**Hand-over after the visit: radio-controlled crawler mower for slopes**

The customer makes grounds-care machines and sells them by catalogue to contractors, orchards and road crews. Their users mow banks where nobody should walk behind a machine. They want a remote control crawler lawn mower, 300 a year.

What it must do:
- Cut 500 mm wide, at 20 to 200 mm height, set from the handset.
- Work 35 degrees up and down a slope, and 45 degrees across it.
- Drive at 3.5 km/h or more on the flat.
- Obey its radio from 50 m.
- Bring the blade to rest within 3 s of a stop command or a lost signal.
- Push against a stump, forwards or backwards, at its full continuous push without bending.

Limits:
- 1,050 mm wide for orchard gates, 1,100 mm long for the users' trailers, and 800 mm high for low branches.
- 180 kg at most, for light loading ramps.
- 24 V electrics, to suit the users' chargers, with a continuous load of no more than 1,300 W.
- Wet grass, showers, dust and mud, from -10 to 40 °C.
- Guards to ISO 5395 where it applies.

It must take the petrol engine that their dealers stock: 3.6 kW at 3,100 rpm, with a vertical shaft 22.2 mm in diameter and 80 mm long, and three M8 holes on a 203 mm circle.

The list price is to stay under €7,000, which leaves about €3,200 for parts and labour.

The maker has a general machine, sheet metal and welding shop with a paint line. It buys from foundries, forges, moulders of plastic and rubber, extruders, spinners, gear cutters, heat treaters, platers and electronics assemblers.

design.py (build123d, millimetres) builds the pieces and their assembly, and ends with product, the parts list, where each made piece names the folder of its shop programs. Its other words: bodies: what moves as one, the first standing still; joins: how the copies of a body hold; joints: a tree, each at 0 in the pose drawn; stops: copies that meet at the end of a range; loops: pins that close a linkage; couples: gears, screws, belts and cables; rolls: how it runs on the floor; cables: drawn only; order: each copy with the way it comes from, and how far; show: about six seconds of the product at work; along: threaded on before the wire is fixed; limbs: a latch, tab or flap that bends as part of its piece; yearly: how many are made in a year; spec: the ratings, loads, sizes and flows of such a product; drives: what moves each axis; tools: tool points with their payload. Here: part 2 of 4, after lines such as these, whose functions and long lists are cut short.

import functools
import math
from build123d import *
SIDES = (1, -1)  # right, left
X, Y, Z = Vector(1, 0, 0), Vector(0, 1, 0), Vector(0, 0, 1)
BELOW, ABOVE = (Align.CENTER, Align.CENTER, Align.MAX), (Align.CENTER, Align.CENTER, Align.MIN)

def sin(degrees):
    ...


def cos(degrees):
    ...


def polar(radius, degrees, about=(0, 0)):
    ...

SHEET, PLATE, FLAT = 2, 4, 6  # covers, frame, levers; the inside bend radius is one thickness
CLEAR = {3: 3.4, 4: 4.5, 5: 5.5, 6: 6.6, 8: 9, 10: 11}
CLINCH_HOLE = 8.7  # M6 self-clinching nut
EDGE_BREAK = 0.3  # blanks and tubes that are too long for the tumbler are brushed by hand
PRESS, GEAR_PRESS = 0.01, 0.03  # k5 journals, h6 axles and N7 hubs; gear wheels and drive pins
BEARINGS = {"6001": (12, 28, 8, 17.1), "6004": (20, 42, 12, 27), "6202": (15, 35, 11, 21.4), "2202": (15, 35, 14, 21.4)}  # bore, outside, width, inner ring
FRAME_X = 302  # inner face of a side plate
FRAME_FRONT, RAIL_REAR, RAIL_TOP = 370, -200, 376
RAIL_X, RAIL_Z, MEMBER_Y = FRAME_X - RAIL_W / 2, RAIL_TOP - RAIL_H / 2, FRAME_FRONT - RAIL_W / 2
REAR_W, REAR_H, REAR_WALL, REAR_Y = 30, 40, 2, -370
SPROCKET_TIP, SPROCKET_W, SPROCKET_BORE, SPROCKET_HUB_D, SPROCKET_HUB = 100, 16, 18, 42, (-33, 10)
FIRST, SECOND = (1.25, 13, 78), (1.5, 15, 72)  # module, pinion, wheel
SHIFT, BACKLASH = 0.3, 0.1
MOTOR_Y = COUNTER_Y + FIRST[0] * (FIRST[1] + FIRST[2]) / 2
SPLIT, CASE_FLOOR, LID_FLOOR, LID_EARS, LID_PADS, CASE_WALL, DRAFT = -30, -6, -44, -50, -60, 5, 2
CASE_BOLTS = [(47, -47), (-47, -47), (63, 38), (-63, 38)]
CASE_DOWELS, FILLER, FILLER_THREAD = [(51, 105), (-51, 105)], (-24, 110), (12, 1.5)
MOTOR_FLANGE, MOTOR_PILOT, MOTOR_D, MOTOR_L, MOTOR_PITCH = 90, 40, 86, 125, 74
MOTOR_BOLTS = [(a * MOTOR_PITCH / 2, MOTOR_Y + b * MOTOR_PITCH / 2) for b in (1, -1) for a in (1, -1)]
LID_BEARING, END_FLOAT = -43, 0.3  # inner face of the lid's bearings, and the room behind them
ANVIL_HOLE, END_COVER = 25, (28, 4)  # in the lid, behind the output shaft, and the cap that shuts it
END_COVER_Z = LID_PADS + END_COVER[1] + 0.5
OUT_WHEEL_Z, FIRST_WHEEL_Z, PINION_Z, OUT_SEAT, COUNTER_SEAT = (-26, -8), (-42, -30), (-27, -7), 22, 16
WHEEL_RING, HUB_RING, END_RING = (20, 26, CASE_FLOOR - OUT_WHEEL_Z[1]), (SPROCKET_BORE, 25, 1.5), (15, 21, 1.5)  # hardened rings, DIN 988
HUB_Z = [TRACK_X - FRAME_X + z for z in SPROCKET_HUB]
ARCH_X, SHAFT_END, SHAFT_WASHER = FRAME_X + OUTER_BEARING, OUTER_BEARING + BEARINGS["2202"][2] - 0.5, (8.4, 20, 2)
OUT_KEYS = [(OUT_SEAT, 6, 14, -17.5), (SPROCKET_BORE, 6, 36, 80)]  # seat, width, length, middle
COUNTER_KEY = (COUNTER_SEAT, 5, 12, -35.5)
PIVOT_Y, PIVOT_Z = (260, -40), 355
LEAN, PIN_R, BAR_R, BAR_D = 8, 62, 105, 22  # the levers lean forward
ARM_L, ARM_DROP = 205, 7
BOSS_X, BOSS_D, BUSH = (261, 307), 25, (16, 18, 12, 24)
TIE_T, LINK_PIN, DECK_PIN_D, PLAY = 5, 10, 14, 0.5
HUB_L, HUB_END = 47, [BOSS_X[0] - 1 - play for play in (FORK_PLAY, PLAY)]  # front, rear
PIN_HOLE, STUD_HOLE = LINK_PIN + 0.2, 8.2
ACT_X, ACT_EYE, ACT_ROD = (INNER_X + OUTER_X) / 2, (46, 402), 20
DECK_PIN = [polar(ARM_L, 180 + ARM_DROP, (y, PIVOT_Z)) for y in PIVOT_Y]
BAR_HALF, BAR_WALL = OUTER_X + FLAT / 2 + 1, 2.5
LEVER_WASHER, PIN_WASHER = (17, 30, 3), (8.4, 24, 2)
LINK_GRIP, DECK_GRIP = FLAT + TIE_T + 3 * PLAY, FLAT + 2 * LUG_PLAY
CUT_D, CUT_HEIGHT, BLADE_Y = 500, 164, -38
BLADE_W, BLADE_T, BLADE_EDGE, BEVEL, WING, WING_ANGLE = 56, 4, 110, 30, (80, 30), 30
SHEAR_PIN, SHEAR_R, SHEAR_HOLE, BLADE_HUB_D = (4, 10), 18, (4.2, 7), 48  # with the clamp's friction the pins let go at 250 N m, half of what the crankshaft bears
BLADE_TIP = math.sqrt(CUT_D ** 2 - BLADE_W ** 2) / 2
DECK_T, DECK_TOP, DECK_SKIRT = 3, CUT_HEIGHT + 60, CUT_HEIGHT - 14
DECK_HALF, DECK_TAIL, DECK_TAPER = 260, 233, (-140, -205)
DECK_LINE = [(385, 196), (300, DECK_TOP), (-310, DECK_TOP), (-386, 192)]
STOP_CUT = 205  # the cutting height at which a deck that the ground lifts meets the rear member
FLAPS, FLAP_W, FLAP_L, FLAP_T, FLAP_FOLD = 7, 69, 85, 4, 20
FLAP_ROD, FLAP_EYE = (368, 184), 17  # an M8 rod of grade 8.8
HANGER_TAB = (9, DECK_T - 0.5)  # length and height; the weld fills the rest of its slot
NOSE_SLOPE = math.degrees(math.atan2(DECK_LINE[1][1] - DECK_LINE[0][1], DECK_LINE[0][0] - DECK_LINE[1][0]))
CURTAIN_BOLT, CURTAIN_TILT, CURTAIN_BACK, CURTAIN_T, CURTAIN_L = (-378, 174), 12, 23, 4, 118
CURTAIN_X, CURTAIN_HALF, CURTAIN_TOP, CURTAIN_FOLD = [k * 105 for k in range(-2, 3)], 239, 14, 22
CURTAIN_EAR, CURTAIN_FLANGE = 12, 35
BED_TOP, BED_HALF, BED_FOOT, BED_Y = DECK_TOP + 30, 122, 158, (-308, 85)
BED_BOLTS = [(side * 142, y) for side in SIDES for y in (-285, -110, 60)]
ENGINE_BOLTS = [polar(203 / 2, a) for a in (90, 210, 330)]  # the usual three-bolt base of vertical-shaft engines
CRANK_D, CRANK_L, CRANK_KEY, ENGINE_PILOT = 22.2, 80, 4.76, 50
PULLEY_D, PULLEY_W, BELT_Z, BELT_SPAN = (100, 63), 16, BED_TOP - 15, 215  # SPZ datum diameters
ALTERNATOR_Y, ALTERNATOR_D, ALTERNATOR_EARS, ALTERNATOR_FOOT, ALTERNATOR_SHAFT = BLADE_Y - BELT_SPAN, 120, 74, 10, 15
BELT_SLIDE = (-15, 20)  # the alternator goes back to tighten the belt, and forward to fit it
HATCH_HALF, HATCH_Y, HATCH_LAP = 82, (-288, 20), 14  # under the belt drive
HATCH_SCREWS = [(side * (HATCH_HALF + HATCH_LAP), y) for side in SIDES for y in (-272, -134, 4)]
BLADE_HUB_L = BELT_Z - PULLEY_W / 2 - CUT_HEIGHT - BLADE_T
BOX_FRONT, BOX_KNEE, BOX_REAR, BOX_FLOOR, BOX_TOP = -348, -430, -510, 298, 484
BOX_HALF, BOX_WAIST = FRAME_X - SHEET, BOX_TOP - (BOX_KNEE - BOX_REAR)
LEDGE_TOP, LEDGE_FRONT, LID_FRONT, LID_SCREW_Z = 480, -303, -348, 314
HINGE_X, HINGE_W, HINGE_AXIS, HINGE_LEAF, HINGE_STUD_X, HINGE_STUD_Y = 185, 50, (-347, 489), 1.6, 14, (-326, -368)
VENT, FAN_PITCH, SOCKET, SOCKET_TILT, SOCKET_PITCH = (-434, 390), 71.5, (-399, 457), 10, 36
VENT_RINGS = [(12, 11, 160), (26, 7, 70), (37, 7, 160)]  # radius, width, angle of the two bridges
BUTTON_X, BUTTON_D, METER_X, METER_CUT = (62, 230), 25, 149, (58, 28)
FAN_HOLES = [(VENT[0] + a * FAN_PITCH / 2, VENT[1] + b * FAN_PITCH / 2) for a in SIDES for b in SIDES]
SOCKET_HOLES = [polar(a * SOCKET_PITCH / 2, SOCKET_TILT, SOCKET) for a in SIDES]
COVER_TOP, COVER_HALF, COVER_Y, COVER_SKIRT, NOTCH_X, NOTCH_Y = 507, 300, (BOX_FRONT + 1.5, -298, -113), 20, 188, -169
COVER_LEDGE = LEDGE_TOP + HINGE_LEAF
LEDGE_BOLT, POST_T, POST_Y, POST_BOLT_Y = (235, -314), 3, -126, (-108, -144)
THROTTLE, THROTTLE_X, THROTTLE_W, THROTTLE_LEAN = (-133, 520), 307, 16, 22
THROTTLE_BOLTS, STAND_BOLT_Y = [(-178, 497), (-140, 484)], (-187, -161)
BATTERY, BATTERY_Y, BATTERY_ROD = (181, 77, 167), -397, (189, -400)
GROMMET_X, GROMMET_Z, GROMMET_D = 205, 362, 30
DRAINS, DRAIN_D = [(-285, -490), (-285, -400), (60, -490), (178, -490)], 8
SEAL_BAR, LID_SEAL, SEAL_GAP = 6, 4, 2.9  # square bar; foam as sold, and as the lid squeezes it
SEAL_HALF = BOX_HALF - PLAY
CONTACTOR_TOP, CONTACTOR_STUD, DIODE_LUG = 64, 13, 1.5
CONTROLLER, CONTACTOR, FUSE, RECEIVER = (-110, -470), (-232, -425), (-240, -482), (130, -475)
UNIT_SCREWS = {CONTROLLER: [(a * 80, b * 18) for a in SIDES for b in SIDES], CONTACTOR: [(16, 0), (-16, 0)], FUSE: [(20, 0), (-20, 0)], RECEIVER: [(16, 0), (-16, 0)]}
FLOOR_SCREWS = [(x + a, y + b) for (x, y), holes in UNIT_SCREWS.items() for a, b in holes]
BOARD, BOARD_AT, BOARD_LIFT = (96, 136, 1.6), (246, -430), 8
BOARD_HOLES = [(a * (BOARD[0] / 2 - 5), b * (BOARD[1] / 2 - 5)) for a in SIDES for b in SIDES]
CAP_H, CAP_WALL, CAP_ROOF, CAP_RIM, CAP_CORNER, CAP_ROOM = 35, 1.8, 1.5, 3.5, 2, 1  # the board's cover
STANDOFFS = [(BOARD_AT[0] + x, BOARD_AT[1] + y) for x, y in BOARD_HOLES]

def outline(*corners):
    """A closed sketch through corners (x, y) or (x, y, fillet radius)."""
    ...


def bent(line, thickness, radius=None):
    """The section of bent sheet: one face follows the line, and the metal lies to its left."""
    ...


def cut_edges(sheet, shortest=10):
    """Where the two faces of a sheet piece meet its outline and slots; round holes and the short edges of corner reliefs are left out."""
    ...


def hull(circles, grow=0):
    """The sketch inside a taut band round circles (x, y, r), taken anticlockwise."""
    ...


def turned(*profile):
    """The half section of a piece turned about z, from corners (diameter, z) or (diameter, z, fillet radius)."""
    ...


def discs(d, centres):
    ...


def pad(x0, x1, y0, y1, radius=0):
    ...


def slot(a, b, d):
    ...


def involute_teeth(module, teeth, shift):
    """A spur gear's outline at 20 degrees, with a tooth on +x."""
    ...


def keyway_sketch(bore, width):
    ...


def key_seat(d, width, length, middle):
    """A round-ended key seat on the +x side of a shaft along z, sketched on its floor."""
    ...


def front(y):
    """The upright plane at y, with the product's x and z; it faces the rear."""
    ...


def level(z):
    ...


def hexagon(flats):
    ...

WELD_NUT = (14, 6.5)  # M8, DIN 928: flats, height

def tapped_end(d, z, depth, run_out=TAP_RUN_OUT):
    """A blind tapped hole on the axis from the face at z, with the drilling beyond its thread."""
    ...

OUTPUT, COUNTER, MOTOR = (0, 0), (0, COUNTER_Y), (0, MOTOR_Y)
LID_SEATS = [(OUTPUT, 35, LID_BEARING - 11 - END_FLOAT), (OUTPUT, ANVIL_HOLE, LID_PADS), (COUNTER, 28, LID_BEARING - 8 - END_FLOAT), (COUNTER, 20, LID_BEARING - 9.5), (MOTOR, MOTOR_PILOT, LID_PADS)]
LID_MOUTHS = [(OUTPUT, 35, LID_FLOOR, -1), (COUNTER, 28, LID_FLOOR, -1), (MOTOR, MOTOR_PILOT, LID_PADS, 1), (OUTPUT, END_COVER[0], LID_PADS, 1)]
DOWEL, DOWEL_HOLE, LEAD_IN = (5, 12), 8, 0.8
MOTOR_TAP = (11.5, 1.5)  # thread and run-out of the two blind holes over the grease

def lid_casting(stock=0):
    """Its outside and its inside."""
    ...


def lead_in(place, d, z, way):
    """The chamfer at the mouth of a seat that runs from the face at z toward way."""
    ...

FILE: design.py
def make_gear_lid():
    """The inner half, which carries the motor on a face with liquid gasket. An anvil backs the output shaft through it while the arch's bearing is pressed on."""
    body, room = lid_casting()
    with BuildPart() as lid:
        add(body)
        add(room, mode=Mode.SUBTRACT)
        for place, d, end in LID_SEATS:
            extrude(level(LID_FLOOR) * discs(d, [place]), end - LID_FLOOR, mode=Mode.SUBTRACT)
        extrude(level(LID_PADS) * discs(END_COVER[0], [OUTPUT]), END_COVER_Z - LID_PADS, mode=Mode.SUBTRACT)
        for mouth in LID_MOUTHS:
            add(lead_in(*mouth), mode=Mode.SUBTRACT)
        for d, places, depth in ((CLEAR[8], CASE_BOLTS, 31), (CLEAR[6], MOTOR_BOLTS[:2], 31), (DOWEL[0] + 0.03, CASE_DOWELS, DOWEL_HOLE)):
            extrude(level(SPLIT) * discs(d, places), -depth, mode=Mode.SUBTRACT)
        for place in MOTOR_BOLTS[2:]:
            revolve(Pos(*place) * tapped_end(6, LID_PADS, *MOTOR_TAP), Axis((*place, 0), Z), mode=Mode.SUBTRACT)
    return lid.part


SHAFT_START, SEAT_SHOULDER, HUB_SHOULDER = LID_BEARING - BEARINGS["6202"][2], OUT_WHEEL_Z[1] - 0.2, HUB_Z[0] - HUB_RING[2]
SHAFT_INNER = [(14, SHAFT_START), (15 + PRESS, SHAFT_START + 0.5), (15 + PRESS, LID_BEARING), (21, LID_BEARING), (21, LID_BEARING + 1), (27, LID_BEARING + 4)]
SHAFT_OUTER = [(14, SHAFT_END), (15 + PRESS, SHAFT_END - 0.5), (15 + PRESS, HUB_Z[1] - 0.5), (SPROCKET_BORE - 1, HUB_Z[1] - 0.5), (SPROCKET_BORE - 0.03, HUB_Z[1] - 1), (SPROCKET_BORE - 0.03, HUB_SHOULDER),
               (19.4, HUB_SHOULDER), (19.95, HUB_SHOULDER - 1), (19.95, CASE_FLOOR + 13), (20 + PRESS, CASE_FLOOR + 12), (20 + PRESS, SEAT_SHOULDER),
               (OUT_SEAT - 0.6, SEAT_SHOULDER), (OUT_SEAT + GEAR_PRESS, SEAT_SHOULDER - 0.5), (OUT_SEAT + GEAR_PRESS, OUT_WHEEL_Z[0]), (SHAFT_INNER[-1][0], OUT_WHEEL_Z[0])]
SHAFT_TAP = 15.5  # M8; the hole ends short of the sprocket's key seat


def make_output_shaft():
    with BuildPart() as shaft:
        revolve(turned((0, SHAFT_END), *SHAFT_OUTER, *SHAFT_INNER[::-1], (0, SHAFT_START)))
        revolve(tapped_end(8, SHAFT_END, -SHAFT_TAP), mode=Mode.SUBTRACT)
        for seat in OUT_KEYS:
            extrude(key_seat(*seat), 10, mode=Mode.SUBTRACT)
    return shaft.part


def tip_d(stage, wheel):
    return stage[0] * (stage[2] + 2 - 2 * SHIFT if wheel else stage[1] + 2 + 2 * SHIFT)


COUNTER_ENDS = (LID_BEARING - 8, CASE_FLOOR + 8)
COUNTER_PROFILE = [(11, COUNTER_ENDS[0]), (12 + PRESS, COUNTER_ENDS[0] + 0.5), (12 + PRESS, LID_BEARING), (COUNTER_SEAT - 0.6, LID_BEARING), (COUNTER_SEAT + GEAR_PRESS, LID_BEARING + 0.5), (COUNTER_SEAT + GEAR_PRESS, PINION_Z[0]),
                   (tip_d(SECOND, False), PINION_Z[0]), (tip_d(SECOND, False), PINION_Z[1]), (16, PINION_Z[1]), (16, CASE_FLOOR), (12 + PRESS, CASE_FLOOR), (12 + PRESS, COUNTER_ENDS[1] - 0.5), (11, COUNTER_ENDS[1])]


def make_countershaft():
    """The second stage's pinion, cut on its shaft."""
    with BuildPart() as shaft:
        revolve(turned((0, COUNTER_ENDS[0]), *COUNTER_PROFILE, (0, COUNTER_ENDS[1])))
        extrude(level(PINION_Z[0]) * discs(30, [(0, 0)]), PINION_Z[1] - PINION_Z[0], mode=Mode.SUBTRACT)
        extrude(level(PINION_Z[0]) * involute_teeth(*SECOND[:2], SHIFT), PINION_Z[1] - PINION_Z[0], Z)
        extrude(key_seat(*COUNTER_KEY), 4, mode=Mode.SUBTRACT)
    return shaft.part


GEAR_HUB_D = 26
GEAR_WHEELS = {"first": (FIRST, FIRST_WHEEL_Z, PINION_Z[0], COUNTER_SEAT, 5), "output": (SECOND, OUT_WHEEL_Z, OUT_WHEEL_Z[1], OUT_SEAT, 6)}  # stage, teeth, end of the hub, bore, key


def make_gear_wheel(which):
    stage, (start, end), hub, bore, key = GEAR_WHEELS[which]
    with BuildPart() as wheel:
        extrude(level(start) * involute_teeth(stage[0], stage[2], -SHIFT), end - start, Z)
        if hub > end:
            extrude(level(end) * discs(GEAR_HUB_D, [(0, 0)]), hub - end)
        revolve(turned((0, start), (bore, start), (bore, hub - 0.5), (bore + 1, hub), (0, hub)), mode=Mode.SUBTRACT)
        extrude(level(start) * keyway_sketch(bore, key), hub - start, mode=Mode.SUBTRACT)
    return wheel.part


def make_motor():
    """Brushless motor with a 90 mm square flange; its face is at z = 0."""
    half = MOTOR_FLANGE / 2
    with BuildPart() as motor:
        extrude(pad(-half, half, -half, half, 8), -10)
        revolve(turned((0, 4), (MOTOR_PILOT - 1, 4), (MOTOR_PILOT - 0.03, 3.5), (MOTOR_PILOT - 0.03, -5), (MOTOR_D, -5), (MOTOR_D, -MOTOR_L, 3), (0, -MOTOR_L)))
        with Locations((0, -MOTOR_D / 2, -MOTOR_L + 15)):
            Cylinder(8, 20, rotation=(90, 0, 0))
        revolve(turned((0, 4), (15.1, 4), (15.1, -20), (45, -20), (45, -100), (15.1, -100), (15.1, -MOTOR_L), (0, -MOTOR_L)), mode=Mode.SUBTRACT)
        extrude(discs(CLEAR[6], [(x, y - MOTOR_Y) for x, y in MOTOR_BOLTS]), -10, mode=Mode.SUBTRACT)
    return motor.part


def make_motor_brake():
    with BuildPart() as brake:
        revolve(turned((15.1, -MOTOR_L), (MOTOR_D - 2, -MOTOR_L), (MOTOR_D - 2, -MOTOR_L - 36, 4), (0, -MOTOR_L - 36), (0, -MOTOR_L - 26), (15.1, -MOTOR_L - 26)))
    return brake.part


def make_motor_rotor():
    """Magnet core and shaft, with the first stage's pinion cut on its end."""
    with BuildPart() as rotor:
        revolve(turned((0, 8), (15, 8), (15, -20.2), (44, -20.2), (44, -99.8), (15, -99.8), (15, -MOTOR_L - 25), (0, -MOTOR_L - 25)))
        extrude(level(8) * involute_teeth(*FIRST[:2], SHIFT), FIRST_WHEEL_Z[1] + 1 - LID_PADS - 8, Z)
    return rotor.part


# ---------------------------------------------------------------- deck lift

def link(circles, thickness, holes):
    """A flat link along y, in the plane x = 0."""
    with BuildPart() as part:
        extrude(Plane.YZ * hull(circles), thickness / 2, both=True)
        for y, d in holes:
            extrude(Plane.YZ * discs(d, [(y, 0)]), thickness, both=True, mode=Mode.SUBTRACT)
    return part.part


def make_outer_lever():
    """Its pivot's hole is reamed in line with the hubs, once the lever is welded."""
    return link([(-24, 12, 6), (-24, -12, 6), (BAR_R, 0, 17)], FLAT, [(0, BUSH[0]), (PIN_R, PIN_HOLE), (BAR_R, BAR_D + 0.3)])


def make_inner_lever():
    return link([(0, 0, 19), (BAR_R, 0, 17)], FLAT, [(0, BOSS_D + 0.2), (PIN_R, PIN_HOLE), (BAR_R, BAR_D + 0.3)])


def make_crank_lever():
    return link([(0, 0, 19), (PIN_R, 0, 12)], FLAT, [(0, BOSS_D + 0.2), (PIN_R, PIN_HOLE)])


def make_deck_arm():
    return link([(0, 0, 19), (ARM_L, 0, 12)], FLAT, [(0, BOSS_D + 0.2), (ARM_L, STUD_HOLE)])


def make_tie_rod(brushed=True):
    span = PIVOT_Y[0] - PIVOT_Y[1]
    with BuildPart() as rod:
        add(link([(0, 0, 12), (span, 0, 12)], TIE_T, [(0, PIN_HOLE), (span, PIN_HOLE)]))
        if brushed:
            chamfer(cut_edges(rod.part), EDGE_BREAK)
    return rod.part


def make_cross_bar():
    with BuildPart() as bar:
        Cylinder(BAR_D / 2, 2 * BAR_HALF)
        Hole(BAR_D / 2 - BAR_WALL)
        chamfer(bar.edges().filter_by(GeomType.CIRCLE), EDGE_BREAK)
    return bar.part


def pivot_pin_sizes(grip):
    """Flats and height of the head, the shank from its tip, and the thread (d, pitch, from, to)."""
    end = -grip - HUB_L - 19
    shank = [(10, end), (12, end + 1), (12, -grip), (BUSH[0] - 0.8, -grip), (BUSH[0] - 0.08, -grip + 0.6), (BUSH[0] - 0.08, 0)]
    return 20, 7, shank, (12, 1.75, end, end + 22)


def link_pin_sizes(grip):
    """The thread runs out inside the washer; its lock nut is tightened to 12 N m."""
    end = -grip - 14
    return 16, 5, [(6.4, end), (8, end + 0.8), (8, -grip), (LINK_PIN - 0.04, -grip), (LINK_PIN - 0.04, 0)], (8, 1.25, end, -grip - PIN_WASHER[2])


def deck_pin_sizes():
    """Driven from the engine's side, through the lug, into a nut that is welded on the arm. The thread runs out inside the arm."""
    end, d = -DECK_GRIP - FLAT - WELD_NUT[1] - 2.5, DECK_PIN_D - 0.1
    return 18, 6, [(6.4, end), (8, end + 0.8), (8, -DECK_GRIP), (d - 2, -DECK_GRIP), (d, 1 - DECK_GRIP), (d, 0)], (8, 1.25, end, -DECK_GRIP - 3)


def make_pin(flats, head, shank, thread):
    """A shouldered pin from hexagon bar; it is tightened against its shoulder, so the links stay free."""
    with BuildPart() as pin:
        extrude(hexagon(flats), head)
        revolve(turned((0, 0), (1.2 * flats, 0), (1.2 * flats, head - 0.1 * flats), (flats, head), (0, head)), mode=Mode.INTERSECT)
        revolve(turned((0, shank[0][1]), *shank, (0, 0)))
    return pin.part


ACT_RISE = 43  # tube to motor


def make_actuator():
    """Gear housing and motor. The rear eye is the origin, and the rod runs along y.
    It only pushes: the deck's weight keeps the rod on its nut, so a deck that meets a stump swings back and up, behind the bumper."""
    with BuildPart() as actuator:
        extrude(front(46) * slot((0, 0), (0, ACT_RISE), 40), 32)
        fillet(actuator.edges().group_by(Axis.Y)[0], 3)
        with BuildSketch(front(33)):
            add(slot((0, 0), (0, ACT_RISE), 42))
            add(slot((0, 0), (0, ACT_RISE), 38.6), mode=Mode.SUBTRACT)
        extrude(amount=1, mode=Mode.SUBTRACT)
        extrude(front(122) * discs(38, [(0, ACT_RISE)]), 76)
        fillet(actuator.edges().group_by(Axis.Y)[-1], 4)
        extrude(front(14) * discs(ACT_ROD, [(0, 0)]), 23)
        extrude(front(14) * discs(6, [(0, ACT_RISE + 13), (13, 18), (-13, 18)]), 1.5)
        extrude(front(14) * Pos(0, 34) * hexagon(14), 5)
        extrude(front(9) * discs(12, [(0, 34)]), 9, taper=8)
        extrude(front(46) * discs(ACT_ROD + 0.2, [(0, 0)]), 26, mode=Mode.SUBTRACT)
        extrude(Plane.YZ * discs(PIN_HOLE, [(0, 0)]), ACT_ROD, both=True, mode=Mode.SUBTRACT)
    return actuator.part


def make_actuator_tube():
    with BuildPart() as tube:
        extrude(front(152) * pad(-16, 16, -16, 20, 9), 106)
        extrude(front(146) * discs(4, [(a * 16.5, z) for a in SIDES for z in (-4, 8)]), 100, mode=Mode.SUBTRACT)
        extrude(front(152) * discs(ACT_ROD + 0.2, [(0, 0)]), 106, mode=Mode.SUBTRACT)
    return tube.part


def make_actuator_rod():
    with BuildPart() as rod:
        extrude(front(10) * discs(ACT_ROD, [(0, 0)]), 162)
        chamfer(rod.edges().group_by(Axis.Y)[-1], 1.5)
        extrude(Plane.YZ * discs(PIN_HOLE, [(0, 0)]), ACT_ROD, both=True, mode=Mode.SUBTRACT)
    return rod.part


# ---------------------------------------------------------------- deck

DECK_EDGE = [(DECK_HALF, 400), (DECK_HALF, DECK_TAPER[0]), (DECK_TAIL, DECK_TAPER[1]), (DECK_TAIL, -400)]  # it narrows between the gearboxes


def make_deck_top(brushed=True):
    edge = [DECK_EDGE[0], (*DECK_EDGE[1], DECK_T), (*DECK_EDGE[2], 2 * DECK_T), DECK_EDGE[3]]
    with BuildPart() as top:
        extrude(Plane.YZ * bent(DECK_LINE, DECK_T), DECK_HALF + 5, both=True)
        extrude(outline(*edge, *[(-p[0], *p[1:]) for p in edge[::-1]]), DECK_TOP + 5, mode=Mode.INTERSECT)
        with BuildSketch():
            add(pad(-HATCH_HALF, HATCH_HALF, *HATCH_Y, 16))
            add(discs(CLINCH_HOLE, HATCH_SCREWS))
            add(discs(CLEAR[8], BED_BOLTS))
        extrude(amount=DECK_TOP, mode=Mode.SUBTRACT)
        x, y = SHEET / 2 + 0.05, HANGER_TAB[0] / 2 + 0.05
        for place in HANGERS:
            extrude(place * pad(-x, x, -y, y), 30, both=True, mode=Mode.SUBTRACT)
        if brushed:
            chamfer(cut_edges(top.part), EDGE_BREAK)
    return top.part


def make_belt_hatch():
    """With the blade off it drops over the hub, and the belt is changed from below."""
    half = HATCH_HALF + HATCH_LAP + 12
    with BuildPart() as hatch:
        extrude(pad(-half, half, HATCH_Y[0] - HATCH_LAP, HATCH_Y[1] + HATCH_LAP, 12), SHEET)
        extrude(discs(BLADE_HUB_D + 3, [(0, BLADE_Y)]), SHEET, mode=Mode.SUBTRACT)
        extrude(discs(CLEAR[6], HATCH_SCREWS), SHEET, mode=Mode.SUBTRACT)
    return hatch.part


def make_deck_side(side=1, brushed=True):
    """Its level tail is the deck's upper stop, and keeps the lugs off the track motors and the levers off the lamp hood."""
    (nose, nose_z), fore, aft, (tail, tail_z) = DECK_LINE
    stop_z = BOX_FLOOR - REAR_H - (STOP_CUT - CUT_HEIGHT)
    stop_y = tail + (aft[0] - tail) * (stop_z - tail_z) / (aft[1] - tail_z)
    with BuildPart() as skirt:
        extrude(bent(DECK_EDGE, DECK_T), DECK_TOP + 5)
        extrude(Plane.YZ * outline((nose, nose_z, 4), fore, aft, (stop_y, stop_z), (tail - 4, stop_z, 4), (tail - 4, DECK_SKIRT, 10), (nose - 25, DECK_SKIRT, 15), (nose, DECK_SKIRT + 18, 10)), FRAME_X, mode=Mode.INTERSECT)
        extrude(Plane.YZ * discs(8.4, [FLAP_ROD, CURTAIN_BOLT]), FRAME_X, mode=Mode.SUBTRACT)
        if brushed:
            chamfer(cut_edges(skirt.part), EDGE_BREAK)
        if side < 0:
            mirror(about=Plane.YZ, mode=Mode.REPLACE)
    return skirt.part


def make_deck_lug():
    foot = DECK_TOP - DECK_PIN[0][1]
    with BuildPart() as lug:
        extrude(Plane.YZ * outline((-32, foot), (32, foot), (13, 15, 14), (-13, 15, 14)), FLAT / 2, both=True)
        extrude(Plane.YZ * discs(DECK_PIN_D + 0.2, [(0, 0)]), FLAT, both=True, mode=Mode.SUBTRACT)
    return lug.part

def make_flap_hanger():
    """Stands between two flaps and steadies their rod. Its tab is welded into a slot in the deck's nose, from above."""
    tab, rise = HANGER_TAB[0] / 2, HANGER_TAB[1]
    top = (DECK_LINE[0][0] - FLAP_ROD[0]) * sin(NOSE_SLOPE) + (DECK_LINE[0][1] - FLAP_ROD[1]) * cos(NOSE_SLOPE) - DECK_T - 0.05  # the weld's gap, as round the bosses
    with BuildPart() as hanger:
        extrude(Plane.YZ * outline((10, top), (tab, top), (tab, top + rise), (-tab, top + rise), (-tab, top), (-10, top), (-10, -10, 9), (10, -10, 9)), SHEET / 2, both=True)
        extrude(Plane.YZ * discs(CLEAR[8], [(0, 0)]), SHEET, both=True, mode=Mode.SUBTRACT)
    return hanger.part


def make_flap():
    """Rubber. It swings on the front rod by its eye, and folds either way where it meets the ground."""
    half, eye = FLAP_T / 2, FLAP_EYE / 2
    with BuildPart() as flap:
        with BuildSketch(Plane.YZ):
            Circle(eye)
            add(outline((-half, -FLAP_L, 1), (half, -FLAP_L, 1), (half, -11, 8), (eye - 1, -2), (1 - eye, -2), (-half, -11, 8)))
            Circle(CLEAR[8] / 2, mode=Mode.SUBTRACT)
        extrude(amount=FLAP_W / 2, both=True)
    return flap.part


def make_curtain_bar(brushed=True):
    """An angle, stiff enough to back onto a stump. Its ears are bolted inside the deck's sides; the bolts' axis is the origin."""
    ear, web = CURTAIN_EAR, DECK_T - CURTAIN_BACK
    under = -ear - DECK_T
    with BuildPart() as bar:
        extrude(bent([(-DECK_TAIL, ear), (-DECK_TAIL, -CURTAIN_BACK), (DECK_TAIL, -CURTAIN_BACK), (DECK_TAIL, ear)], DECK_T), ear, both=True)
        extrude(Plane.YZ * bent([(CURTAIN_FLANGE - CURTAIN_BACK, under), (web, under), (web, 0)], DECK_T), DECK_TAIL - 3 * DECK_T, both=True)
        extrude(Plane.YZ * discs(8.4, [(0, 0)]), DECK_TAIL, both=True, mode=Mode.SUBTRACT)
        extrude(Plane.XZ * discs(CLEAR[6], [(x, 0) for x in CURTAIN_X]), CURTAIN_BACK, mode=Mode.SUBTRACT)
        if brushed:
            chamfer(cut_edges(bar.part, CURTAIN_FLANGE), EDGE_BREAK)
    return bar.part


def curtain_sheet(low, high, thickness):
    with BuildPart() as sheet:
        extrude(Plane.XZ * pad(-CURTAIN_HALF, CURTAIN_HALF, low, high, 4), thickness)
        extrude(Plane.XZ * discs(CLEAR[6], [(x, 0) for x in CURTAIN_X]), thickness, mode=Mode.SUBTRACT)
    return sheet.part


def make_curtain():
    return curtain_sheet(-CURTAIN_L, CURTAIN_TOP, CURTAIN_T)


def make_curtain_strip(brushed=True):
    with BuildPart() as strip:
        add(curtain_sheet(-11, 11, DECK_T))
        if brushed:
            chamfer(cut_edges(strip.part), EDGE_BREAK)
    return strip.part


def make_engine_bed(brushed=True):
    """A hat section over the belt, shut at both ends. The alternator slides on it to tension the belt, and is clamped from above."""
    under, wall = BED_TOP - PLATE, BED_HALF - PLATE
    with BuildPart() as bed:
        extrude(front(BED_Y[1]) * bent([(-BED_FOOT, DECK_TOP), (-wall, DECK_TOP), (-wall, under), (wall, under), (wall, DECK_TOP), (BED_FOOT, DECK_TOP)], PLATE), BED_Y[1] - BED_Y[0])
        with BuildSketch():
            add(discs(ENGINE_PILOT + 0.4, [(0, BLADE_Y)]))
            add(discs(CLEAR[8], BED_BOLTS + [(x, BLADE_Y + y) for x, y in ENGINE_BOLTS]))
            add(discs(CLEAR[8], [(side * ALTERNATOR_EARS, ALTERNATOR_Y) for side in SIDES]))
            add(slot(*((0, ALTERNATOR_Y + y) for y in BELT_SLIDE), 32))
        extrude(amount=BED_TOP, mode=Mode.SUBTRACT)
        if brushed:
            chamfer(cut_edges(bed.part), EDGE_BREAK)
    return bed.part


def make_bed_end():
    """Welded over each mouth of the bed, to keep fingers and stalks out of the belt."""
    half, top = BED_HALF - PLATE / 2, BED_TOP - DECK_TOP - PLATE / 2
    with BuildPart() as end:
        extrude(Plane.XZ * outline((-half, PLAY, 1), (half, PLAY, 1), (half, top, 1.5 * PLATE), (-half, top, 1.5 * PLATE)), DECK_T / 2, both=True)
    return end.part


def make_blade():
    """A bar along x that turns clockwise from above: a ground edge leads at each end, and a wing trails."""
    half, (length, rise) = BLADE_W / 2, WING
    tip, fold = BLADE_TIP, half - 22
    with BuildPart() as end:
        extrude(outline((0, -half), (tip, -half), (tip, fold - 4), (tip - length - 16, fold - 4, 4), (tip - length - 40, half), (0, half)), BLADE_T)
        extrude(Plane.YZ.offset(tip) * bent([(fold - 4, 0), (fold + 2, 0), polar(rise, WING_ANGLE, (fold + 2, 0))], BLADE_T, 3 * BLADE_T), -length)
        extrude(Plane.YZ.offset(tip) * outline((-half, 0), polar(3 * BLADE_T, BEVEL, (-half, 0)), (-half, 3 * BLADE_T)), -BLADE_EDGE, mode=Mode.SUBTRACT)
    with BuildPart() as blade:
        with PolarLocations(0, 2):
            add(end.part)
        Hole(10.2 / 2)
        extrude(discs(SHEAR_HOLE[0], [(a * SHEAR_R, 0) for a in SIDES]), BLADE_T, mode=Mode.SUBTRACT)
    return blade.part


CRANK_BORE = 22.25
BLADE_HUB = [(BLADE_HUB_D - 1, BLADE_HUB_L), (BLADE_HUB_D, BLADE_HUB_L - 0.5), (BLADE_HUB_D, 0)]


def make_blade_hub():
    """Two soft pins lie loose in its face and drive the blade; a strike shears them, and the stubs drop out."""
    d, depth = SHEAR_HOLE
    with BuildPart() as hub:
        revolve(turned((CRANK_BORE + 1, BLADE_HUB_L), *BLADE_HUB, (CRANK_BORE, 0), (CRANK_BORE, BLADE_HUB_L - 0.5)))
        extrude(keyway_sketch(CRANK_D, CRANK_KEY), BLADE_HUB_L, mode=Mode.SUBTRACT)
        for y in (SHEAR_R, -SHEAR_R):
            revolve(Pos(0, y) * turned((0, 0), (d, 0), (d, depth), (0, depth + 0.3 * d)), Axis((0, y, 0), Z), mode=Mode.SUBTRACT)
    return hub.part


def make_blade_washer():
    """Clamps the blade, and covers the shear pins so that they can't drop out."""
    with BuildPart() as washer:
        Cylinder(BLADE_HUB_D / 2, PLATE, align=ABOVE)
        Hole(10.5 / 2)
    return washer.part


PULLEYS = {"engine": (PULLEY_D[0], CRANK_BORE, CRANK_D, CRANK_KEY), "alternator": (PULLEY_D[1], ALTERNATOR_SHAFT + 0.03, ALTERNATOR_SHAFT, 5)}  # pitch diameter, bore, shaft, key
GROOVE_TOP, GROOVE_DEPTH, GROOVE_ANGLE, BELT_RIDE, BELT_H = 9.7, 11, 38, 2, 8
GROOVE_FLOOR = GROOVE_TOP - 2 * GROOVE_DEPTH * sin(GROOVE_ANGLE / 2) / cos(GROOVE_ANGLE / 2)


def make_pulley(which):
    pitch, bore, shaft, key = PULLEYS[which]
    rim, half = pitch + 2 * BELT_RIDE, PULLEY_W / 2
    root = rim - 2 * GROOVE_DEPTH
    with BuildPart() as pulley:
        revolve(turned((bore, -half), (rim, -half), (rim, -GROOVE_TOP / 2), (root, -GROOVE_FLOOR / 2), (root, GROOVE_FLOOR / 2), (rim, GROOVE_TOP / 2),
                       (rim, half - 0.5), (rim - 1, half), (bore + 0.6, half), (bore, half - 0.3)))
        extrude(keyway_sketch(shaft, key), half, both=True, mode=Mode.SUBTRACT)
    return pulley.part


def make_belt():
    low = GROOVE_TOP / 2 - BELT_H * sin(GROOVE_ANGLE / 2) / cos(GROOVE_ANGLE / 2)
    path = hull([(0, 0, PULLEY_D[0] / 2), (0, -BELT_SPAN, PULLEY_D[1] / 2)]).face().outer_wire()
    section = outline((BELT_RIDE, -GROOVE_TOP / 2), (BELT_RIDE, GROOVE_TOP / 2), (BELT_RIDE - BELT_H, low), (BELT_RIDE - BELT_H, -low))
    with BuildPart() as belt:
        sweep(Plane((0, PULLEY_D[0] / 2, 0), x_dir=Y, z_dir=X) * section, path)
    return belt.part


# Of bought units only the outside and the running parts are drawn
def make_alternator():
    """Its mounting face is at z = 0, and its shaft points down. Its feet are slotted."""
    d, feet = ALTERNATOR_D, [[(a * ALTERNATOR_EARS, -y) for y in BELT_SLIDE] for a in SIDES]
    with BuildPart() as alternator:
        revolve(turned((0, -5), (30, -5), (30, 0), (d - 4, 0), (d, 12), (d, 36), (d - 4, 36), (d - 4, 60), (d, 60), (d, 84), (d - 8, 92), (d - 24, 92), (d - 28, 106), (0, 106)))
        extrude(pad(-ALTERNATOR_EARS - 11, ALTERNATOR_EARS + 11, -BELT_SLIDE[1] - 11, 11 - BELT_SLIDE[0], 10), ALTERNATOR_FOOT)
        with Locations((0, 0, 74), (0, 0, 24)), PolarLocations(d / 2, 14):
            Box(10, 7, 14, mode=Mode.SUBTRACT)
        extrude(level(106) * discs(8, [(-22, -14), (-22, 14)]), 10)
        for foot in feet:
            extrude(slot(*foot, CLEAR[8]), ALTERNATOR_FOOT, mode=Mode.SUBTRACT)
        revolve(turned((0, -5), (20.1, -5), (20.1, 20), (61, 20), (61, 70), (0, 70)), mode=Mode.SUBTRACT)
    return alternator.part


PULLEY_TOP = BELT_Z + PULLEY_W / 2 - BED_TOP
ALTERNATOR_KEY = (ALTERNATOR_SHAFT, 5, 12, BELT_Z - BED_TOP)
ENGINE_KEY = (CRANK_D, CRANK_KEY, 64, -41)


def make_alternator_rotor():
    end = PULLEY_TOP - PULLEY_W + PLAY
    with BuildPart() as rotor:
        revolve(turned((6, end), (ALTERNATOR_SHAFT, end), (ALTERNATOR_SHAFT, PULLEY_TOP), (20, PULLEY_TOP), (20, 20.2), (60, 20.2), (60, 69.8), (0, 69.8), (0, end + 16), (6, end + 16)))
        extrude(key_seat(*ALTERNATOR_KEY), 4, mode=Mode.SUBTRACT)
    return rotor.part


# The engine is one bought unit; its origin is the crankshaft's axis in the mounting face.
CASE_TOP, SHROUD_TOP, RECOIL_TOP = 125, 194, 246
SHROUD_PLAN, SOLENOID = [(0, 0, 116), (68, 186, 24), (-62, 186, 24)], (128, -38)
SOLENOID_D, SOLENOID_L, SOLENOID_TOP = 50, 70, 106  # class F, for continuous duty
RECOIL_EARS = [polar(101, a) for a in (-25, 43, 204)]


def make_engine():
    """Sump, crankcase, finned cylinder, valve cover, carburettor and starter motor."""
    with BuildPart() as engine:
        revolve(turned((0, -6), (ENGINE_PILOT, -6), (ENGINE_PILOT, 0), (190, 0), (206, 36), (214, 36), (214, 46), (200, 46), (190, CASE_TOP), (0, CASE_TOP)))
        extrude(discs(26, ENGINE_BOLTS), 30)
        extrude(front(205) * pad(-34, 34, 48, 116, 14), 120)
        for y in range(112, 200, 11):
            extrude(front(y) * pad(-52, 52, 36, CASE_TOP, 8), 3)
        extrude(front(205) * pad(-42, 42, 48, 118, 16), -24, taper=12)
        extrude(Plane.YZ * discs(36, [(170, 82)]), -125)
        extrude(level(58) * pad(-150, -108, 148, 192, 10), 52)
        extrude(Plane.YZ * discs(28, [(170, 82)]), 80)
        extrude(level(28) * discs(56, [(78, -88)]), CASE_TOP - 28)
        extrude(level(30) * discs(22, [(112, 24)]), 88)
        extrude(discs(8, ENGINE_BOLTS), 22, mode=Mode.SUBTRACT)
        revolve(turned((0, -6), (25.1, -6), (25.1, 50), (120, 50), (120, 110), (0, 110)), mode=Mode.SUBTRACT)
    return engine.part


def make_crankshaft():
    with BuildPart() as shaft:
        revolve(turned((10, -CRANK_L), (CRANK_D - 1, -CRANK_L), (CRANK_D, 0.5 - CRANK_L), (CRANK_D, PULLEY_TOP), (25, PULLEY_TOP), (25, 50.2), (90, 50.2), (90, 109.8), (0, 109.8), (0, 30 - CRANK_L), (10, 30 - CRANK_L)))
        extrude(key_seat(*ENGINE_KEY), 4, mode=Mode.SUBTRACT)
    return shaft.part


# The solenoid stands beside the crankcase
def make_stop_solenoid():
    """While it is fed, it holds the flywheel's spring brake off and the ignition's earth open."""
    x, y = SOLENOID
    with BuildPart() as solenoid:
        extrude(level(SOLENOID_TOP) * discs(SOLENOID_D, [SOLENOID]), -SOLENOID_L)
        fillet(solenoid.edges().filter_by(GeomType.CIRCLE), 2)
        extrude(level(SOLENOID_TOP) * discs(8, [SOLENOID]), 14)
        extrude(level(116) * slot((x - 24, y + 8), SOLENOID, 12), 3)
        extrude(level(70) * slot((x - 32, y + 10), SOLENOID, 20), 28)
        revolve(turned((0, 46), (200, 46), (190, CASE_TOP), (0, CASE_TOP)), mode=Mode.SUBTRACT)
    return solenoid.part


def make_engine_shroud():
    """Its top has two chevron steps ahead of the starter, and a rib and louvres along the right edge."""
    with BuildPart() as shroud:
        extrude(level(CASE_TOP) * hull(SHROUD_PLAN), SHROUD_TOP - CASE_TOP, taper=2)
        chamfer(shroud.edges().group_by(Axis.Z)[-1], 9)
        for step, (back, tip) in enumerate((((0, 40, 78), (-2, 172, 18)), ((0, 20, 76), (-2, 126, 22)))):
            z = SHROUD_TOP + 5 * step
            loft([level(z) * hull([back, tip]), level(z + 5) * hull([back, tip], -3)])
        loft([level(SHROUD_TOP) * hull([(68, 88, 3), (50, 184, 8)]), level(SHROUD_TOP + 3) * hull([(68, 88, 1), (50, 184, 5)])])
        for x, y, length in ((76, 96, 14), (74, 108, 14), (72, 120, 14), (70, 156, 8)):
            extrude(level(SHROUD_TOP) * slot((x, y), (x + length, y - 4), 4.5), -6, mode=Mode.SUBTRACT)
        extrude(level(SHROUD_TOP) * (discs(196, [(0, 0)]) + discs(22, RECOIL_EARS)), 12, mode=Mode.SUBTRACT)
    return shroud.part


def make_recoil_starter():
    """A slotted cone; on top, three spokes with slats between them and a rimmed disc; and the rope's T handle."""
    height = RECOIL_TOP - SHROUD_TOP
    with BuildSketch() as sector:
        with GridLocations(0, 8.4, 1, 13):
            Rectangle(140, 3.4)
        add(outline((0, 0), polar(140, -60), polar(140, 60)), mode=Mode.INTERSECT)
        add(Rot(0, 0, 60) * pad(0, 70, -4.5, 4.5))
        Circle(68, mode=Mode.INTERSECT)
        Circle(35, mode=Mode.SUBTRACT)
    with BuildPart() as recoil:
        revolve(turned((0, 0), (194, 0), (194, 3), (186, 3), (160, height - 8), (152, height, 5), (0, height)))
        revolve(turned((72, height), (72, height - 14), (134, height - 14), (134, height)), mode=Mode.SUBTRACT)
        with BuildSketch(level(height - 4)):
            with PolarLocations(0, 3, start_angle=-27):
                add(sector.sketch)
        extrude(amount=3.5)
        windows = (-12, 3, 18, 33, 75, 90, 105, 120, 145, 160, 175, 218, 233, 248, 270, 285)
        with Locations(*[Rot(0, 0, a) * Pos(89 - 3.2 * row, 0, 10 + 9 * row) for a in windows for row in range(4)]):
            Box(14, 16, 6.4, mode=Mode.SUBTRACT)
        revolve(turned((0, height), (0, height + 2.5), (40, height + 2), (56, height + 0.6), (58, height + 0.6), (59, height + 2), (64, height + 2), (66, height)))
        extrude(discs(20, RECOIL_EARS), 3)
        extrude(Rot(0, 0, -44) * pad(70, 92, -20, 20, 4), 40, taper=3)
        grip = Plane((76, -76, 31), x_dir=(*polar(1, 20), -0.5), z_dir=(*polar(1, -70), 0))
        extrude(grip * pad(-9, 9, -7, 7, 5), -34)
        extrude(grip * pad(-42, 42, -9, 9, 6), 16, taper=8)
    return recoil.part


def make_recoil_nut():
    with BuildPart() as nut:
        Cylinder(7, 1.5, align=ABOVE)
        extrude(hexagon(10), 7)
    return nut.part


def make_air_cleaner():
    with BuildPart() as cleaner:
        extrude(level(110) * outline((-200, 104, 34), (-112, 104, 14), (-88, 246, 24), (-200, 246, 48)), 66, taper=2)
        fillet(cleaner.edges().group_by(Axis.Z)[-1], 10)
        with BuildSketch(level(176)):
            with Locations((-160, 184)):
                Circle(19)
                with PolarLocations(22, 6):
                    Circle(6, mode=Mode.SUBTRACT)
        extrude(amount=14)
    return cleaner.part


def make_muffler():
    """Its tail pipe points down, so that the gas passes under the front member and the lamps' lead at every cutting height."""
    pipe = Plane((112, 244, 60), x_dir=X, z_dir=(0, *polar(1, -30)))
    with BuildPart() as muffler:
        extrude(level(42) * outline((80, 118, 16), (152, 118, 20), (152, 240, 30), (56, 274, 16), (56, 214, 16), (80, 196, 16)), CASE_TOP - 42.5)
        fillet(muffler.edges().group_by(Axis.Z)[-1], 15)
        extrude(level(CASE_TOP - 0.5) * (slot((92, 230), (104, 234), 10) + discs(10, [(102, 198)])), -1.5, mode=Mode.SUBTRACT)
        for z in (58, 72, 86):
            extrude(Plane.YZ.offset(152) * slot((146, z), (208, z), 6), -3, mode=Mode.SUBTRACT)
        extrude(pipe * discs(20, [(0, 0)]), 34)
        extrude(pipe.offset(20) * discs(17, [(0, 0)]), 14, mode=Mode.SUBTRACT)
    return muffler.part


def make_fuel_tank():
    with BuildPart() as tank:
        extrude(level(CASE_TOP - 30) * pad(-182, -40, -122, 40, 30), 82)
        fillet(tank.edges().group_by(Axis.Z)[-1], 10)
        extrude(level(CASE_TOP) * hull(SHROUD_PLAN), 80, mode=Mode.SUBTRACT)
        Cylinder(99, CASE_TOP, align=ABOVE, mode=Mode.SUBTRACT)
        with BuildSketch(level(CASE_TOP + 50)):
            with Locations((-144, -61)):
                Circle(28)
                with PolarLocations(30, 10):
                    Circle(3.5, mode=Mode.SUBTRACT)
        extrude(amount=31)
    return tank.part


# ---------------------------------------------------------------- box, covers and controls

LID_LINE = [(LID_FRONT, BOX_TOP), (BOX_KNEE, BOX_TOP), (BOX_REAR, BOX_WAIST), (BOX_REAR, BOX_FLOOR)]
PANEL = Plane((0, (BOX_KNEE + BOX_REAR) / 2, (BOX_TOP + BOX_WAIST) / 2), x_dir=X, z_dir=(0, -1, 1))
HINGE_STUDS = [side * HINGE_X + a * HINGE_STUD_X for side in SIDES for a in SIDES]


def make_box_tray(brushed=True):
    """Drained floor and front wall, with a lip for the lid's screw and a ledge for hinges and top cover."""
    lip = BOX_REAR + SHEET
    with BuildPart() as tray:
        extrude(Plane.YZ * bent([(lip, BOX_FLOOR + 32), (lip, BOX_FLOOR), (BOX_FRONT, BOX_FLOOR), (BOX_FRONT, LEDGE_TOP - SHEET), (LEDGE_FRONT, LEDGE_TOP - SHEET)], SHEET), BOX_HALF, both=True)
        with BuildSketch(level(BOX_FLOOR)):
            add(discs(CLEAR[4], FLOOR_SCREWS))
            add(discs(4.2, STANDOFFS))
            add(discs(DRAIN_D, DRAINS))
            add(discs(CLINCH_HOLE, [(side * BATTERY_ROD[0], BATTERY_ROD[1]) for side in SIDES]))
        extrude(amount=SHEET, mode=Mode.SUBTRACT)
        with BuildSketch(level(LEDGE_TOP)):
            add(discs(CLEAR[5], [(x, HINGE_STUD_Y[0]) for x in HINGE_STUDS]))
            add(discs(CLINCH_HOLE, [(side * LEDGE_BOLT[0], LEDGE_BOLT[1]) for side in SIDES]))
        extrude(amount=-SHEET, mode=Mode.SUBTRACT)
        extrude(front(BOX_FRONT) * discs(GROMMET_D, [(side * GROMMET_X, GROMMET_Z) for side in SIDES]), SHEET, mode=Mode.SUBTRACT)
        extrude(front(lip + SHEET) * discs(CLINCH_HOLE, [(0, LID_SCREW_Z)]), SHEET, mode=Mode.SUBTRACT)
        if brushed:
            chamfer(cut_edges(tray.part), EDGE_BREAK)
    return tray.part


def make_seal_bar():
    """Seam-welded along the top of the front wall. It carries the foam that shuts the slit behind the top cover."""
    with BuildPart() as bar:
        Box(2 * SEAL_HALF, SEAL_BAR, SEAL_BAR)
    return bar.part


def make_lid_seal():
    with BuildPart() as seal:
        Box(2 * SEAL_HALF, SEAL_BAR, LID_SEAL, align=ABOVE)
    return seal.part


def make_box_end(side=1):
    """Both ends have a round vent; the right one takes the charging socket, and the left one the fan."""
    mitre = SHEET * sin(22.5) / cos(22.5)
    with BuildPart() as end:
        with BuildSketch(Plane.YZ):
            add(outline((BOX_FRONT, BOX_FLOOR), (BOX_FRONT, BOX_TOP - SHEET - 3), (LID_FRONT - 6, BOX_TOP - SHEET), (BOX_KNEE + mitre, BOX_TOP - SHEET, SHEET),
                        (BOX_REAR + SHEET, BOX_WAIST - mitre, SHEET), (BOX_REAR + SHEET, BOX_FLOOR)))
            for radius, width, start in VENT_RINGS:
                bridge = math.degrees((width / 2 + 2) / radius)
                for half in (start, start + 180):
                    SlotArc(Edge.make_three_point_arc(*(polar(radius, half + a, VENT) for a in (bridge, 90, 180 - bridge))), width, mode=Mode.SUBTRACT)
            if side > 0:
                add(Pos(*SOCKET) * Rot(0, 0, SOCKET_TILT) * pad(-12, 12, -8, 8, 2), mode=Mode.SUBTRACT)
                add(discs(CLEAR[3], SOCKET_HOLES), mode=Mode.SUBTRACT)
            else:
                add(discs(CLEAR[4], FAN_HOLES), mode=Mode.SUBTRACT)
        extrude(amount=SHEET / 2, both=True)
    return end.part


def make_box_lid(brushed=True):
    """The meter's cut-out keeps its square edge, for the barbs to catch on."""
    w, h = METER_CUT
    with BuildPart() as lid:
        extrude(Plane.YZ * bent(LID_LINE, SHEET), FRAME_X, both=True)
        if brushed:
            chamfer(cut_edges(lid.part), EDGE_BREAK)
        with BuildSketch(PANEL):
            add(discs(BUTTON_D + 0.2, [(x, 0) for x in BUTTON_X]))
            add(pad(METER_X - w / 2, METER_X + w / 2, -h / 2, h / 2))
        extrude(amount=-SHEET, mode=Mode.SUBTRACT)
        extrude(level(BOX_TOP) * discs(CLEAR[5], [(x, HINGE_STUD_Y[1]) for x in HINGE_STUDS]), -SHEET, mode=Mode.SUBTRACT)
        extrude(front(BOX_REAR + SHEET) * discs(CLEAR[6], [(0, LID_SCREW_Z)]), SHEET, mode=Mode.SUBTRACT)
    return lid.part


def make_hinge_leaf(moving):
    """Leaves with M5 studs behind; the pin's middle is the origin. The fixed leaf lies under the top cover."""
    (y, z), half = HINGE_AXIS, HINGE_W / 2
    seat, stud = (BOX_TOP if moving else LEDGE_TOP) - z, HINGE_STUD_Y[moving] - y
    with BuildPart() as leaf:
        if moving:
            extrude(level(seat) * pad(-half, half, -34, -6, 3), 3.5)
        else:
            extrude(level(seat) * pad(-half, half, 0, 30, 1), HINGE_LEAF)
            Cylinder(2, HINGE_W, rotation=(0, 90, 0))
        for k in range(moving, 5, 2):
            knuckle = Plane.YZ.offset(-half + 10 * k + 0.15)
            extrude(knuckle * discs(10, [(0, 0)]), 9.7)
            extrude(knuckle * (pad(-8, -2, seat, seat + 3.5) if moving else pad(1, 4, seat, -2)), 9.7)
        if moving:
            Cylinder(2.05, HINGE_W, rotation=(0, 90, 0), mode=Mode.SUBTRACT)
        extrude(level(seat) * discs(5, [(a * HINGE_STUD_X, stud) for a in SIDES]), -9)
    return leaf.part


def make_top_cover(brushed=True):
    """Steps up over the motors, and is notched for the engine."""
    (rear, step, nose), under, half = COVER_Y, COVER_TOP - SHEET, COVER_HALF - 2 * SHEET
    edge, heel, hem = nose - 2 * SHEET, step + 3 * SHEET - 1, COVER_TOP - COVER_SKIRT
    with BuildPart() as cover:
        extrude(Plane.YZ * bent([(rear, COVER_LEDGE), (step + SHEET, COVER_LEDGE), (step + SHEET, under), (edge, under)], SHEET), half, both=True)
        extrude(outline((-half, rear, 34), (half, rear, 34), (half, nose), (NOTCH_X, nose), (NOTCH_X, NOTCH_Y, 24), (-NOTCH_X, NOTCH_Y, 24), (-NOTCH_X, nose), (-half, nose)), COVER_TOP, mode=Mode.INTERSECT)
        with BuildPart() as skirts:
            extrude(front(edge - 1) * bent([(half, under), (half + SHEET, under), (half + SHEET, hem)], SHEET), edge - 1 - heel)
            extrude(Plane.YZ.offset(NOTCH_X) * bent([(edge, under), (edge + SHEET, under), (edge + SHEET, hem)], SHEET), half - 1 - NOTCH_X)
        mirror(skirts.part, Plane.YZ)
        with BuildSketch():
            for side in SIDES:
                add(discs(CLEAR[6], [(side * LEDGE_BOLT[0], LEDGE_BOLT[1]), (side * RAIL_X, POST_BOLT_Y[1])]))
                add(pad(side * HINGE_X - HINGE_W / 2 - 3, side * HINGE_X + HINGE_W / 2 + 3, rear - 5, rear + 6, 1))
        extrude(amount=COVER_TOP, mode=Mode.SUBTRACT)
        if brushed:
            chamfer([cut for cut in cut_edges(cover.part) if abs(cut.center().Y - heel) > PLAY], EDGE_BREAK)  # the skirts' heels face the step
    return cover.part


def make_cover_post():
    top = COVER_TOP - SHEET - POST_T
    with BuildPart() as post:
        extrude(Plane.YZ * bent([(POST_Y - 30, top), (POST_Y - POST_T / 2, top), (POST_Y - POST_T / 2, RAIL_TOP), (POST_Y + 30, RAIL_TOP)], POST_T), 13, both=True)
        extrude(level(RAIL_TOP) * discs(CLEAR[6], [(0, POST_BOLT_Y[0])]), POST_T, mode=Mode.SUBTRACT)
        extrude(level(top) * discs(CLINCH_HOLE, [(0, POST_BOLT_Y[1])]), POST_T, mode=Mode.SUBTRACT)
    return post.part


def make_throttle_stand():
    rear, nose = STAND_BOLT_Y[0] - 12, STAND_BOLT_Y[1] + 12
    with BuildPart() as stand:
        extrude(front(-120) * bent([(RAIL_X - 13, RAIL_TOP), (THROTTLE_X, RAIL_TOP), (THROTTLE_X, 520)], FLAT), 90)
        extrude(Plane.YZ * outline((rear, RAIL_TOP - 1), (nose, RAIL_TOP - 1), (nose, 440, 30), (-128, 476, 6), (-128, 494, 6), (-188, 511, 8), (-192, 470), (rear, 400)), THROTTLE_X, mode=Mode.INTERSECT)
        extrude(level(RAIL_TOP) * discs(CLEAR[6], [(RAIL_X, y) for y in STAND_BOLT_Y]), FLAT, mode=Mode.SUBTRACT)
        extrude(Plane.YZ * discs(6, THROTTLE_BOLTS), THROTTLE_X, mode=Mode.SUBTRACT)
    return stand.part


def make_throttle_quadrant():
    """The ratchet quadrant of a hand throttle; its pivot is the origin."""
    with BuildPart() as quadrant:
        extrude(Plane.YZ * outline((10, -50, 8), (16, 10, 10), (8, 52, 3), (-62, 52, 58), (-66, -28, 3)), THROTTLE_W)
        extrude(Plane.YZ.offset(5) * outline((24, -16), (-14, -16, 8), (-40, 16), (-48, 60), (24, 60)), 6, mode=Mode.SUBTRACT)
        with Locations(*[Pos(2.5, -6.8, -6) * Rot(a, 0, 0) * Pos(0, 0, 58) for a in range(4, 70, 5)]):
            Box(5, 2.2, 5, mode=Mode.SUBTRACT)
        with BuildSketch(Plane.YZ.offset(THROTTLE_W)):
            SlotArc(Edge.make_three_point_arc(*(polar(30, a) for a in (60, 140, 200))), 2)
        extrude(amount=-1, mode=Mode.SUBTRACT)
        extrude(Plane.YZ * discs(8, [(0, 0)]), THROTTLE_W + 10)
        extrude(Plane.YZ.offset(THROTTLE_W) * hexagon(13), 6)
        extrude(Plane.YZ * discs(CLEAR[6], [(y - THROTTLE[0], z - THROTTLE[1]) for y, z in THROTTLE_BOLTS]), THROTTLE_W, mode=Mode.SUBTRACT)
    return quadrant.part


def make_throttle_lever():
    """Upright along z from its pivot, midway through the quadrant."""
    with BuildPart() as lever:
        extrude(Plane.YZ * slot((0, 0), (0, 64), 22), 3, both=True)
        extrude(Plane.YZ * outline((-17, 57), (11, 57), (11, 88), (-11, 88)), 9, both=True)
        extrude(Plane.YZ * discs(8.1, [(0, 0)]), 3, both=True, mode=Mode.SUBTRACT)
    return lever.part


def make_throttle_rod():
    with BuildPart() as rod:
        extrude(level(88) * hexagon(15), 6)
        extrude(level(94) * discs(10, [(0, 0)]), 40)
    return rod.part


def make_throttle_knob():
    with BuildPart() as knob:
        revolve(turned((0, 134), (24, 134), (27, 146), (27, 158), (26, 172, 3), (0, 172)))
        with BuildSketch(level(146)):
            Circle(21)
            with PolarLocations(24, 6):
                Circle(7, mode=Mode.SUBTRACT)
        extrude(amount=12)
    return knob.part


def make_button():
    with BuildPart() as button:
        revolve(turned((0, 2), (9, 2), (9, 1.6), (10, 1.6), (10, 2), (17, 2), (17, 0.5), (19, 0.5), (19, 2.5), (26, 2.5), (29, 1), (29, 0), (BUTTON_D, 0), (BUTTON_D, -16), (18, -16), (18, -28), (0, -28)))
    return button.part


def make_button_nut():
    with BuildPart() as nut:
        extrude(hexagon(29), -3)
        Hole(BUTTON_D / 2)
    return nut.part


def make_meter():
    """Clips into its cut-out by a barb at each end."""
    w, h = METER_CUT[0] / 2, METER_CUT[1] / 2
    with BuildPart() as meter:
        extrude(pad(-30.5, 30.5, -16.5, 16.5, 2), 2)
        extrude(pad(0.1 - w, w - 0.1, 0.1 - h, h - 0.1), -14)
        for end in SIDES:
            extrude(Plane.XZ * outline((end * (w - 1), -SHEET), (end * (w + 0.5), -SHEET), (end * (w - 0.1), -7), (end * (w - 1), -7)), 4, both=True)
        extrude(level(-1.5) * pad(4 - w, w - 1.3, 1.5 - h, h - 1.5), -11, mode=Mode.SUBTRACT)
        extrude(level(2) * pad(-27.5, 27.5, -13, 13, 1), -3.5, mode=Mode.SUBTRACT)
    return meter.part


def make_meter_glass():
    with BuildPart() as glass:
        extrude(level(2) * pad(-27.5, 27.5, -13, 13, 1), -3.5)
        extrude(level(2) * pad(-20, 20, -4, 8, 1), -1, mode=Mode.SUBTRACT)
        extrude(level(2) * discs(5, [(x, -8.5) for x in (-2, 8, 18)]), 1)
    return glass.part


def make_charge_socket():
    with BuildPart() as socket:
        extrude(hull([(-SOCKET_PITCH / 2, 0, 5), (-8, -5, 6), (8, -5, 6), (SOCKET_PITCH / 2, 0, 5), (8, 5, 6), (-8, 5, 6)]), 3)
        extrude(pad(-13, 13, -10, 10, 4), 9, taper=5)
        extrude(pad(-11.8, 11.8, -7.8, 7.8, 2), -18)
        extrude(discs(CLEAR[3], [(a * SOCKET_PITCH / 2, 0) for a in SIDES]), 3, mode=Mode.SUBTRACT)
    return socket.part


def make_fan():
    with BuildPart() as fan:
        extrude(pad(-40, 40, -40, 40, 4), 25)
        Hole(38.2)
        Cylinder(17.5, 23, align=ABOVE)
        for turn in (0, 90):
            Box(78, 4, 3, rotation=(0, 0, turn), align=ABOVE)
        with Locations(*[Rot(0, 0, 360 * k / 7) * Pos(26, 0, 13) * Rot(40, 0, 0) for k in range(7)]):
            Box(21, 18, 1.2)
        extrude(discs(4.3, [(y - VENT[0], z - VENT[1]) for y, z in FAN_HOLES]), 25, mode=Mode.SUBTRACT)
    return fan.part


TERMINAL_X, TERMINAL_Y = 76, 24


def make_battery():
    length, width, height = BATTERY
    with BuildPart() as battery:
        extrude(pad(-length / 2, length / 2, -width / 2, width / 2, 4), height)
        for end in SIDES:
            extrude(level(height) * Pos(end * (TERMINAL_X + 4), TERMINAL_Y + 4) * pad(-16, 16, -16, 16), -14, mode=Mode.SUBTRACT)
            extrude(level(height - 14) * discs(12, [(end * TERMINAL_X, TERMINAL_Y)]), 8)
    return battery.part


def make_battery_fence():
    """Stitch-welded to the floor from outside; it keeps both batteries in their place."""
    x, y = BATTERY[0] + 2 * PLAY, BATTERY[1] / 2 + PLAY
    with BuildPart() as fence:
        extrude(bent([(40 - x, y), (-x, y), (-x, -y), (x, -y), (x, y), (x - 40, y)][::-1], SHEET), 20, Z)
    return fence.part


def make_battery_bar():
    x = BATTERY_ROD[0]
    with BuildPart() as bar:
        extrude(pad(-x - 10, x + 10, -12, 12, 4), PLATE)
        extrude(discs(CLEAR[6], [(side * x, 0) for side in SIDES]), PLATE, mode=Mode.SUBTRACT)
    return bar.part


def make_controller():
    """Two-channel brushless driver: a finned case with a fan behind its guard, and terminals on top."""
    with BuildPart() as controller:
        extrude(pad(-90, 90, -26, 26, 3), 80)
        for z in range(16, 76, 8):
            extrude(front(-26) * pad(-20, 86, z, z + 4), -5, mode=Mode.SUBTRACT)
        for d in (52, 38, 24):
            extrude(front(-26) * Pos(-55, 42) * (discs(d, [(0, 0)]) - discs(d - 9, [(0, 0)])), -4, mode=Mode.SUBTRACT)
        extrude(level(80) * pad(-80, 80, 2, 22, 2), 10)
        extrude(discs(4, UNIT_SCREWS[CONTROLLER]), 10, mode=Mode.SUBTRACT)
    return controller.part


CONTACTOR_STUDS = [(a * CONTACTOR_STUD, 0) for a in SIDES]

def make_contactor():
    with BuildPart() as contactor:
        Cylinder(22, 46, align=ABOVE)
        extrude(level(46) * pad(-24, 24, -20, 20, 6), CONTACTOR_TOP - 46)
        extrude(level(CONTACTOR_TOP) * discs(8, CONTACTOR_STUDS), 14)
        extrude(level(CONTACTOR_TOP) * discs(4, [(0, a * CONTACTOR_STUD) for a in SIDES]), 6)
        extrude(discs(4, UNIT_SCREWS[CONTACTOR]), 10, mode=Mode.SUBTRACT)
    return contactor.part


def make_bypass_diode():
    """Hangs by its lugs on the contactor's studs, and lets the motors' braking current back to the batteries when the contactor is open."""
    with BuildPart() as diode:
        extrude(level(-8) * pad(-20, 20, -33, -23, 2), 11)
        for x, y in CONTACTOR_STUDS:
            extrude(slot((x, y), (x, -24), 13), DIODE_LUG)
        extrude(discs(8.4, CONTACTOR_STUDS), DIODE_LUG, mode=Mode.SUBTRACT)
    return diode.part


def make_fuse_holder():
    """The main fuse between two studs; behind it two blade fuses, each with its tab."""
    with BuildPart() as holder:
        extrude(pad(-30, 30, -22, 12, 4), 16)
        extrude(level(16) * pad(-8, 8, -7, 7, 2), 7)
        extrude(level(16) * discs(6, [(a * 18, 0) for a in SIDES]), 10)
        for a in SIDES:
            extrude(level(16) * Pos(a * 19, -15) * pad(-9, 9, -2.5, 2.5, 1), 12)
        extrude(level(16) * discs(4, [(a * 5, -15) for a in SIDES]), 6)
        extrude(discs(4, UNIT_SCREWS[FUSE]), 10, mode=Mode.SUBTRACT)
    return holder.part


def make_receiver():
    with BuildPart() as receiver:
        extrude(pad(-24, 24, -15, 15, 3), 16)
        extrude(level(16) * discs(6, [(-17, 0)]), 6)
        extrude(discs(4, UNIT_SCREWS[RECEIVER]), 10, mode=Mode.SUBTRACT)
    return receiver.part


def make_control_board():
    with BuildPart() as board:
        extrude(pad(-BOARD[0] / 2, BOARD[0] / 2, -BOARD[1] / 2, BOARD[1] / 2), BOARD[2])
        extrude(discs(3.2, BOARD_HOLES), BOARD[2], mode=Mode.SUBTRACT)
    return board.part


def round_board(grow):
    """The inside of the board's cover in plan, grown by so much."""
    x, y = (size / 2 + CAP_ROOM + grow for size in BOARD[:2])
    return pad(-x, x, -y, y, CAP_CORNER + grow)
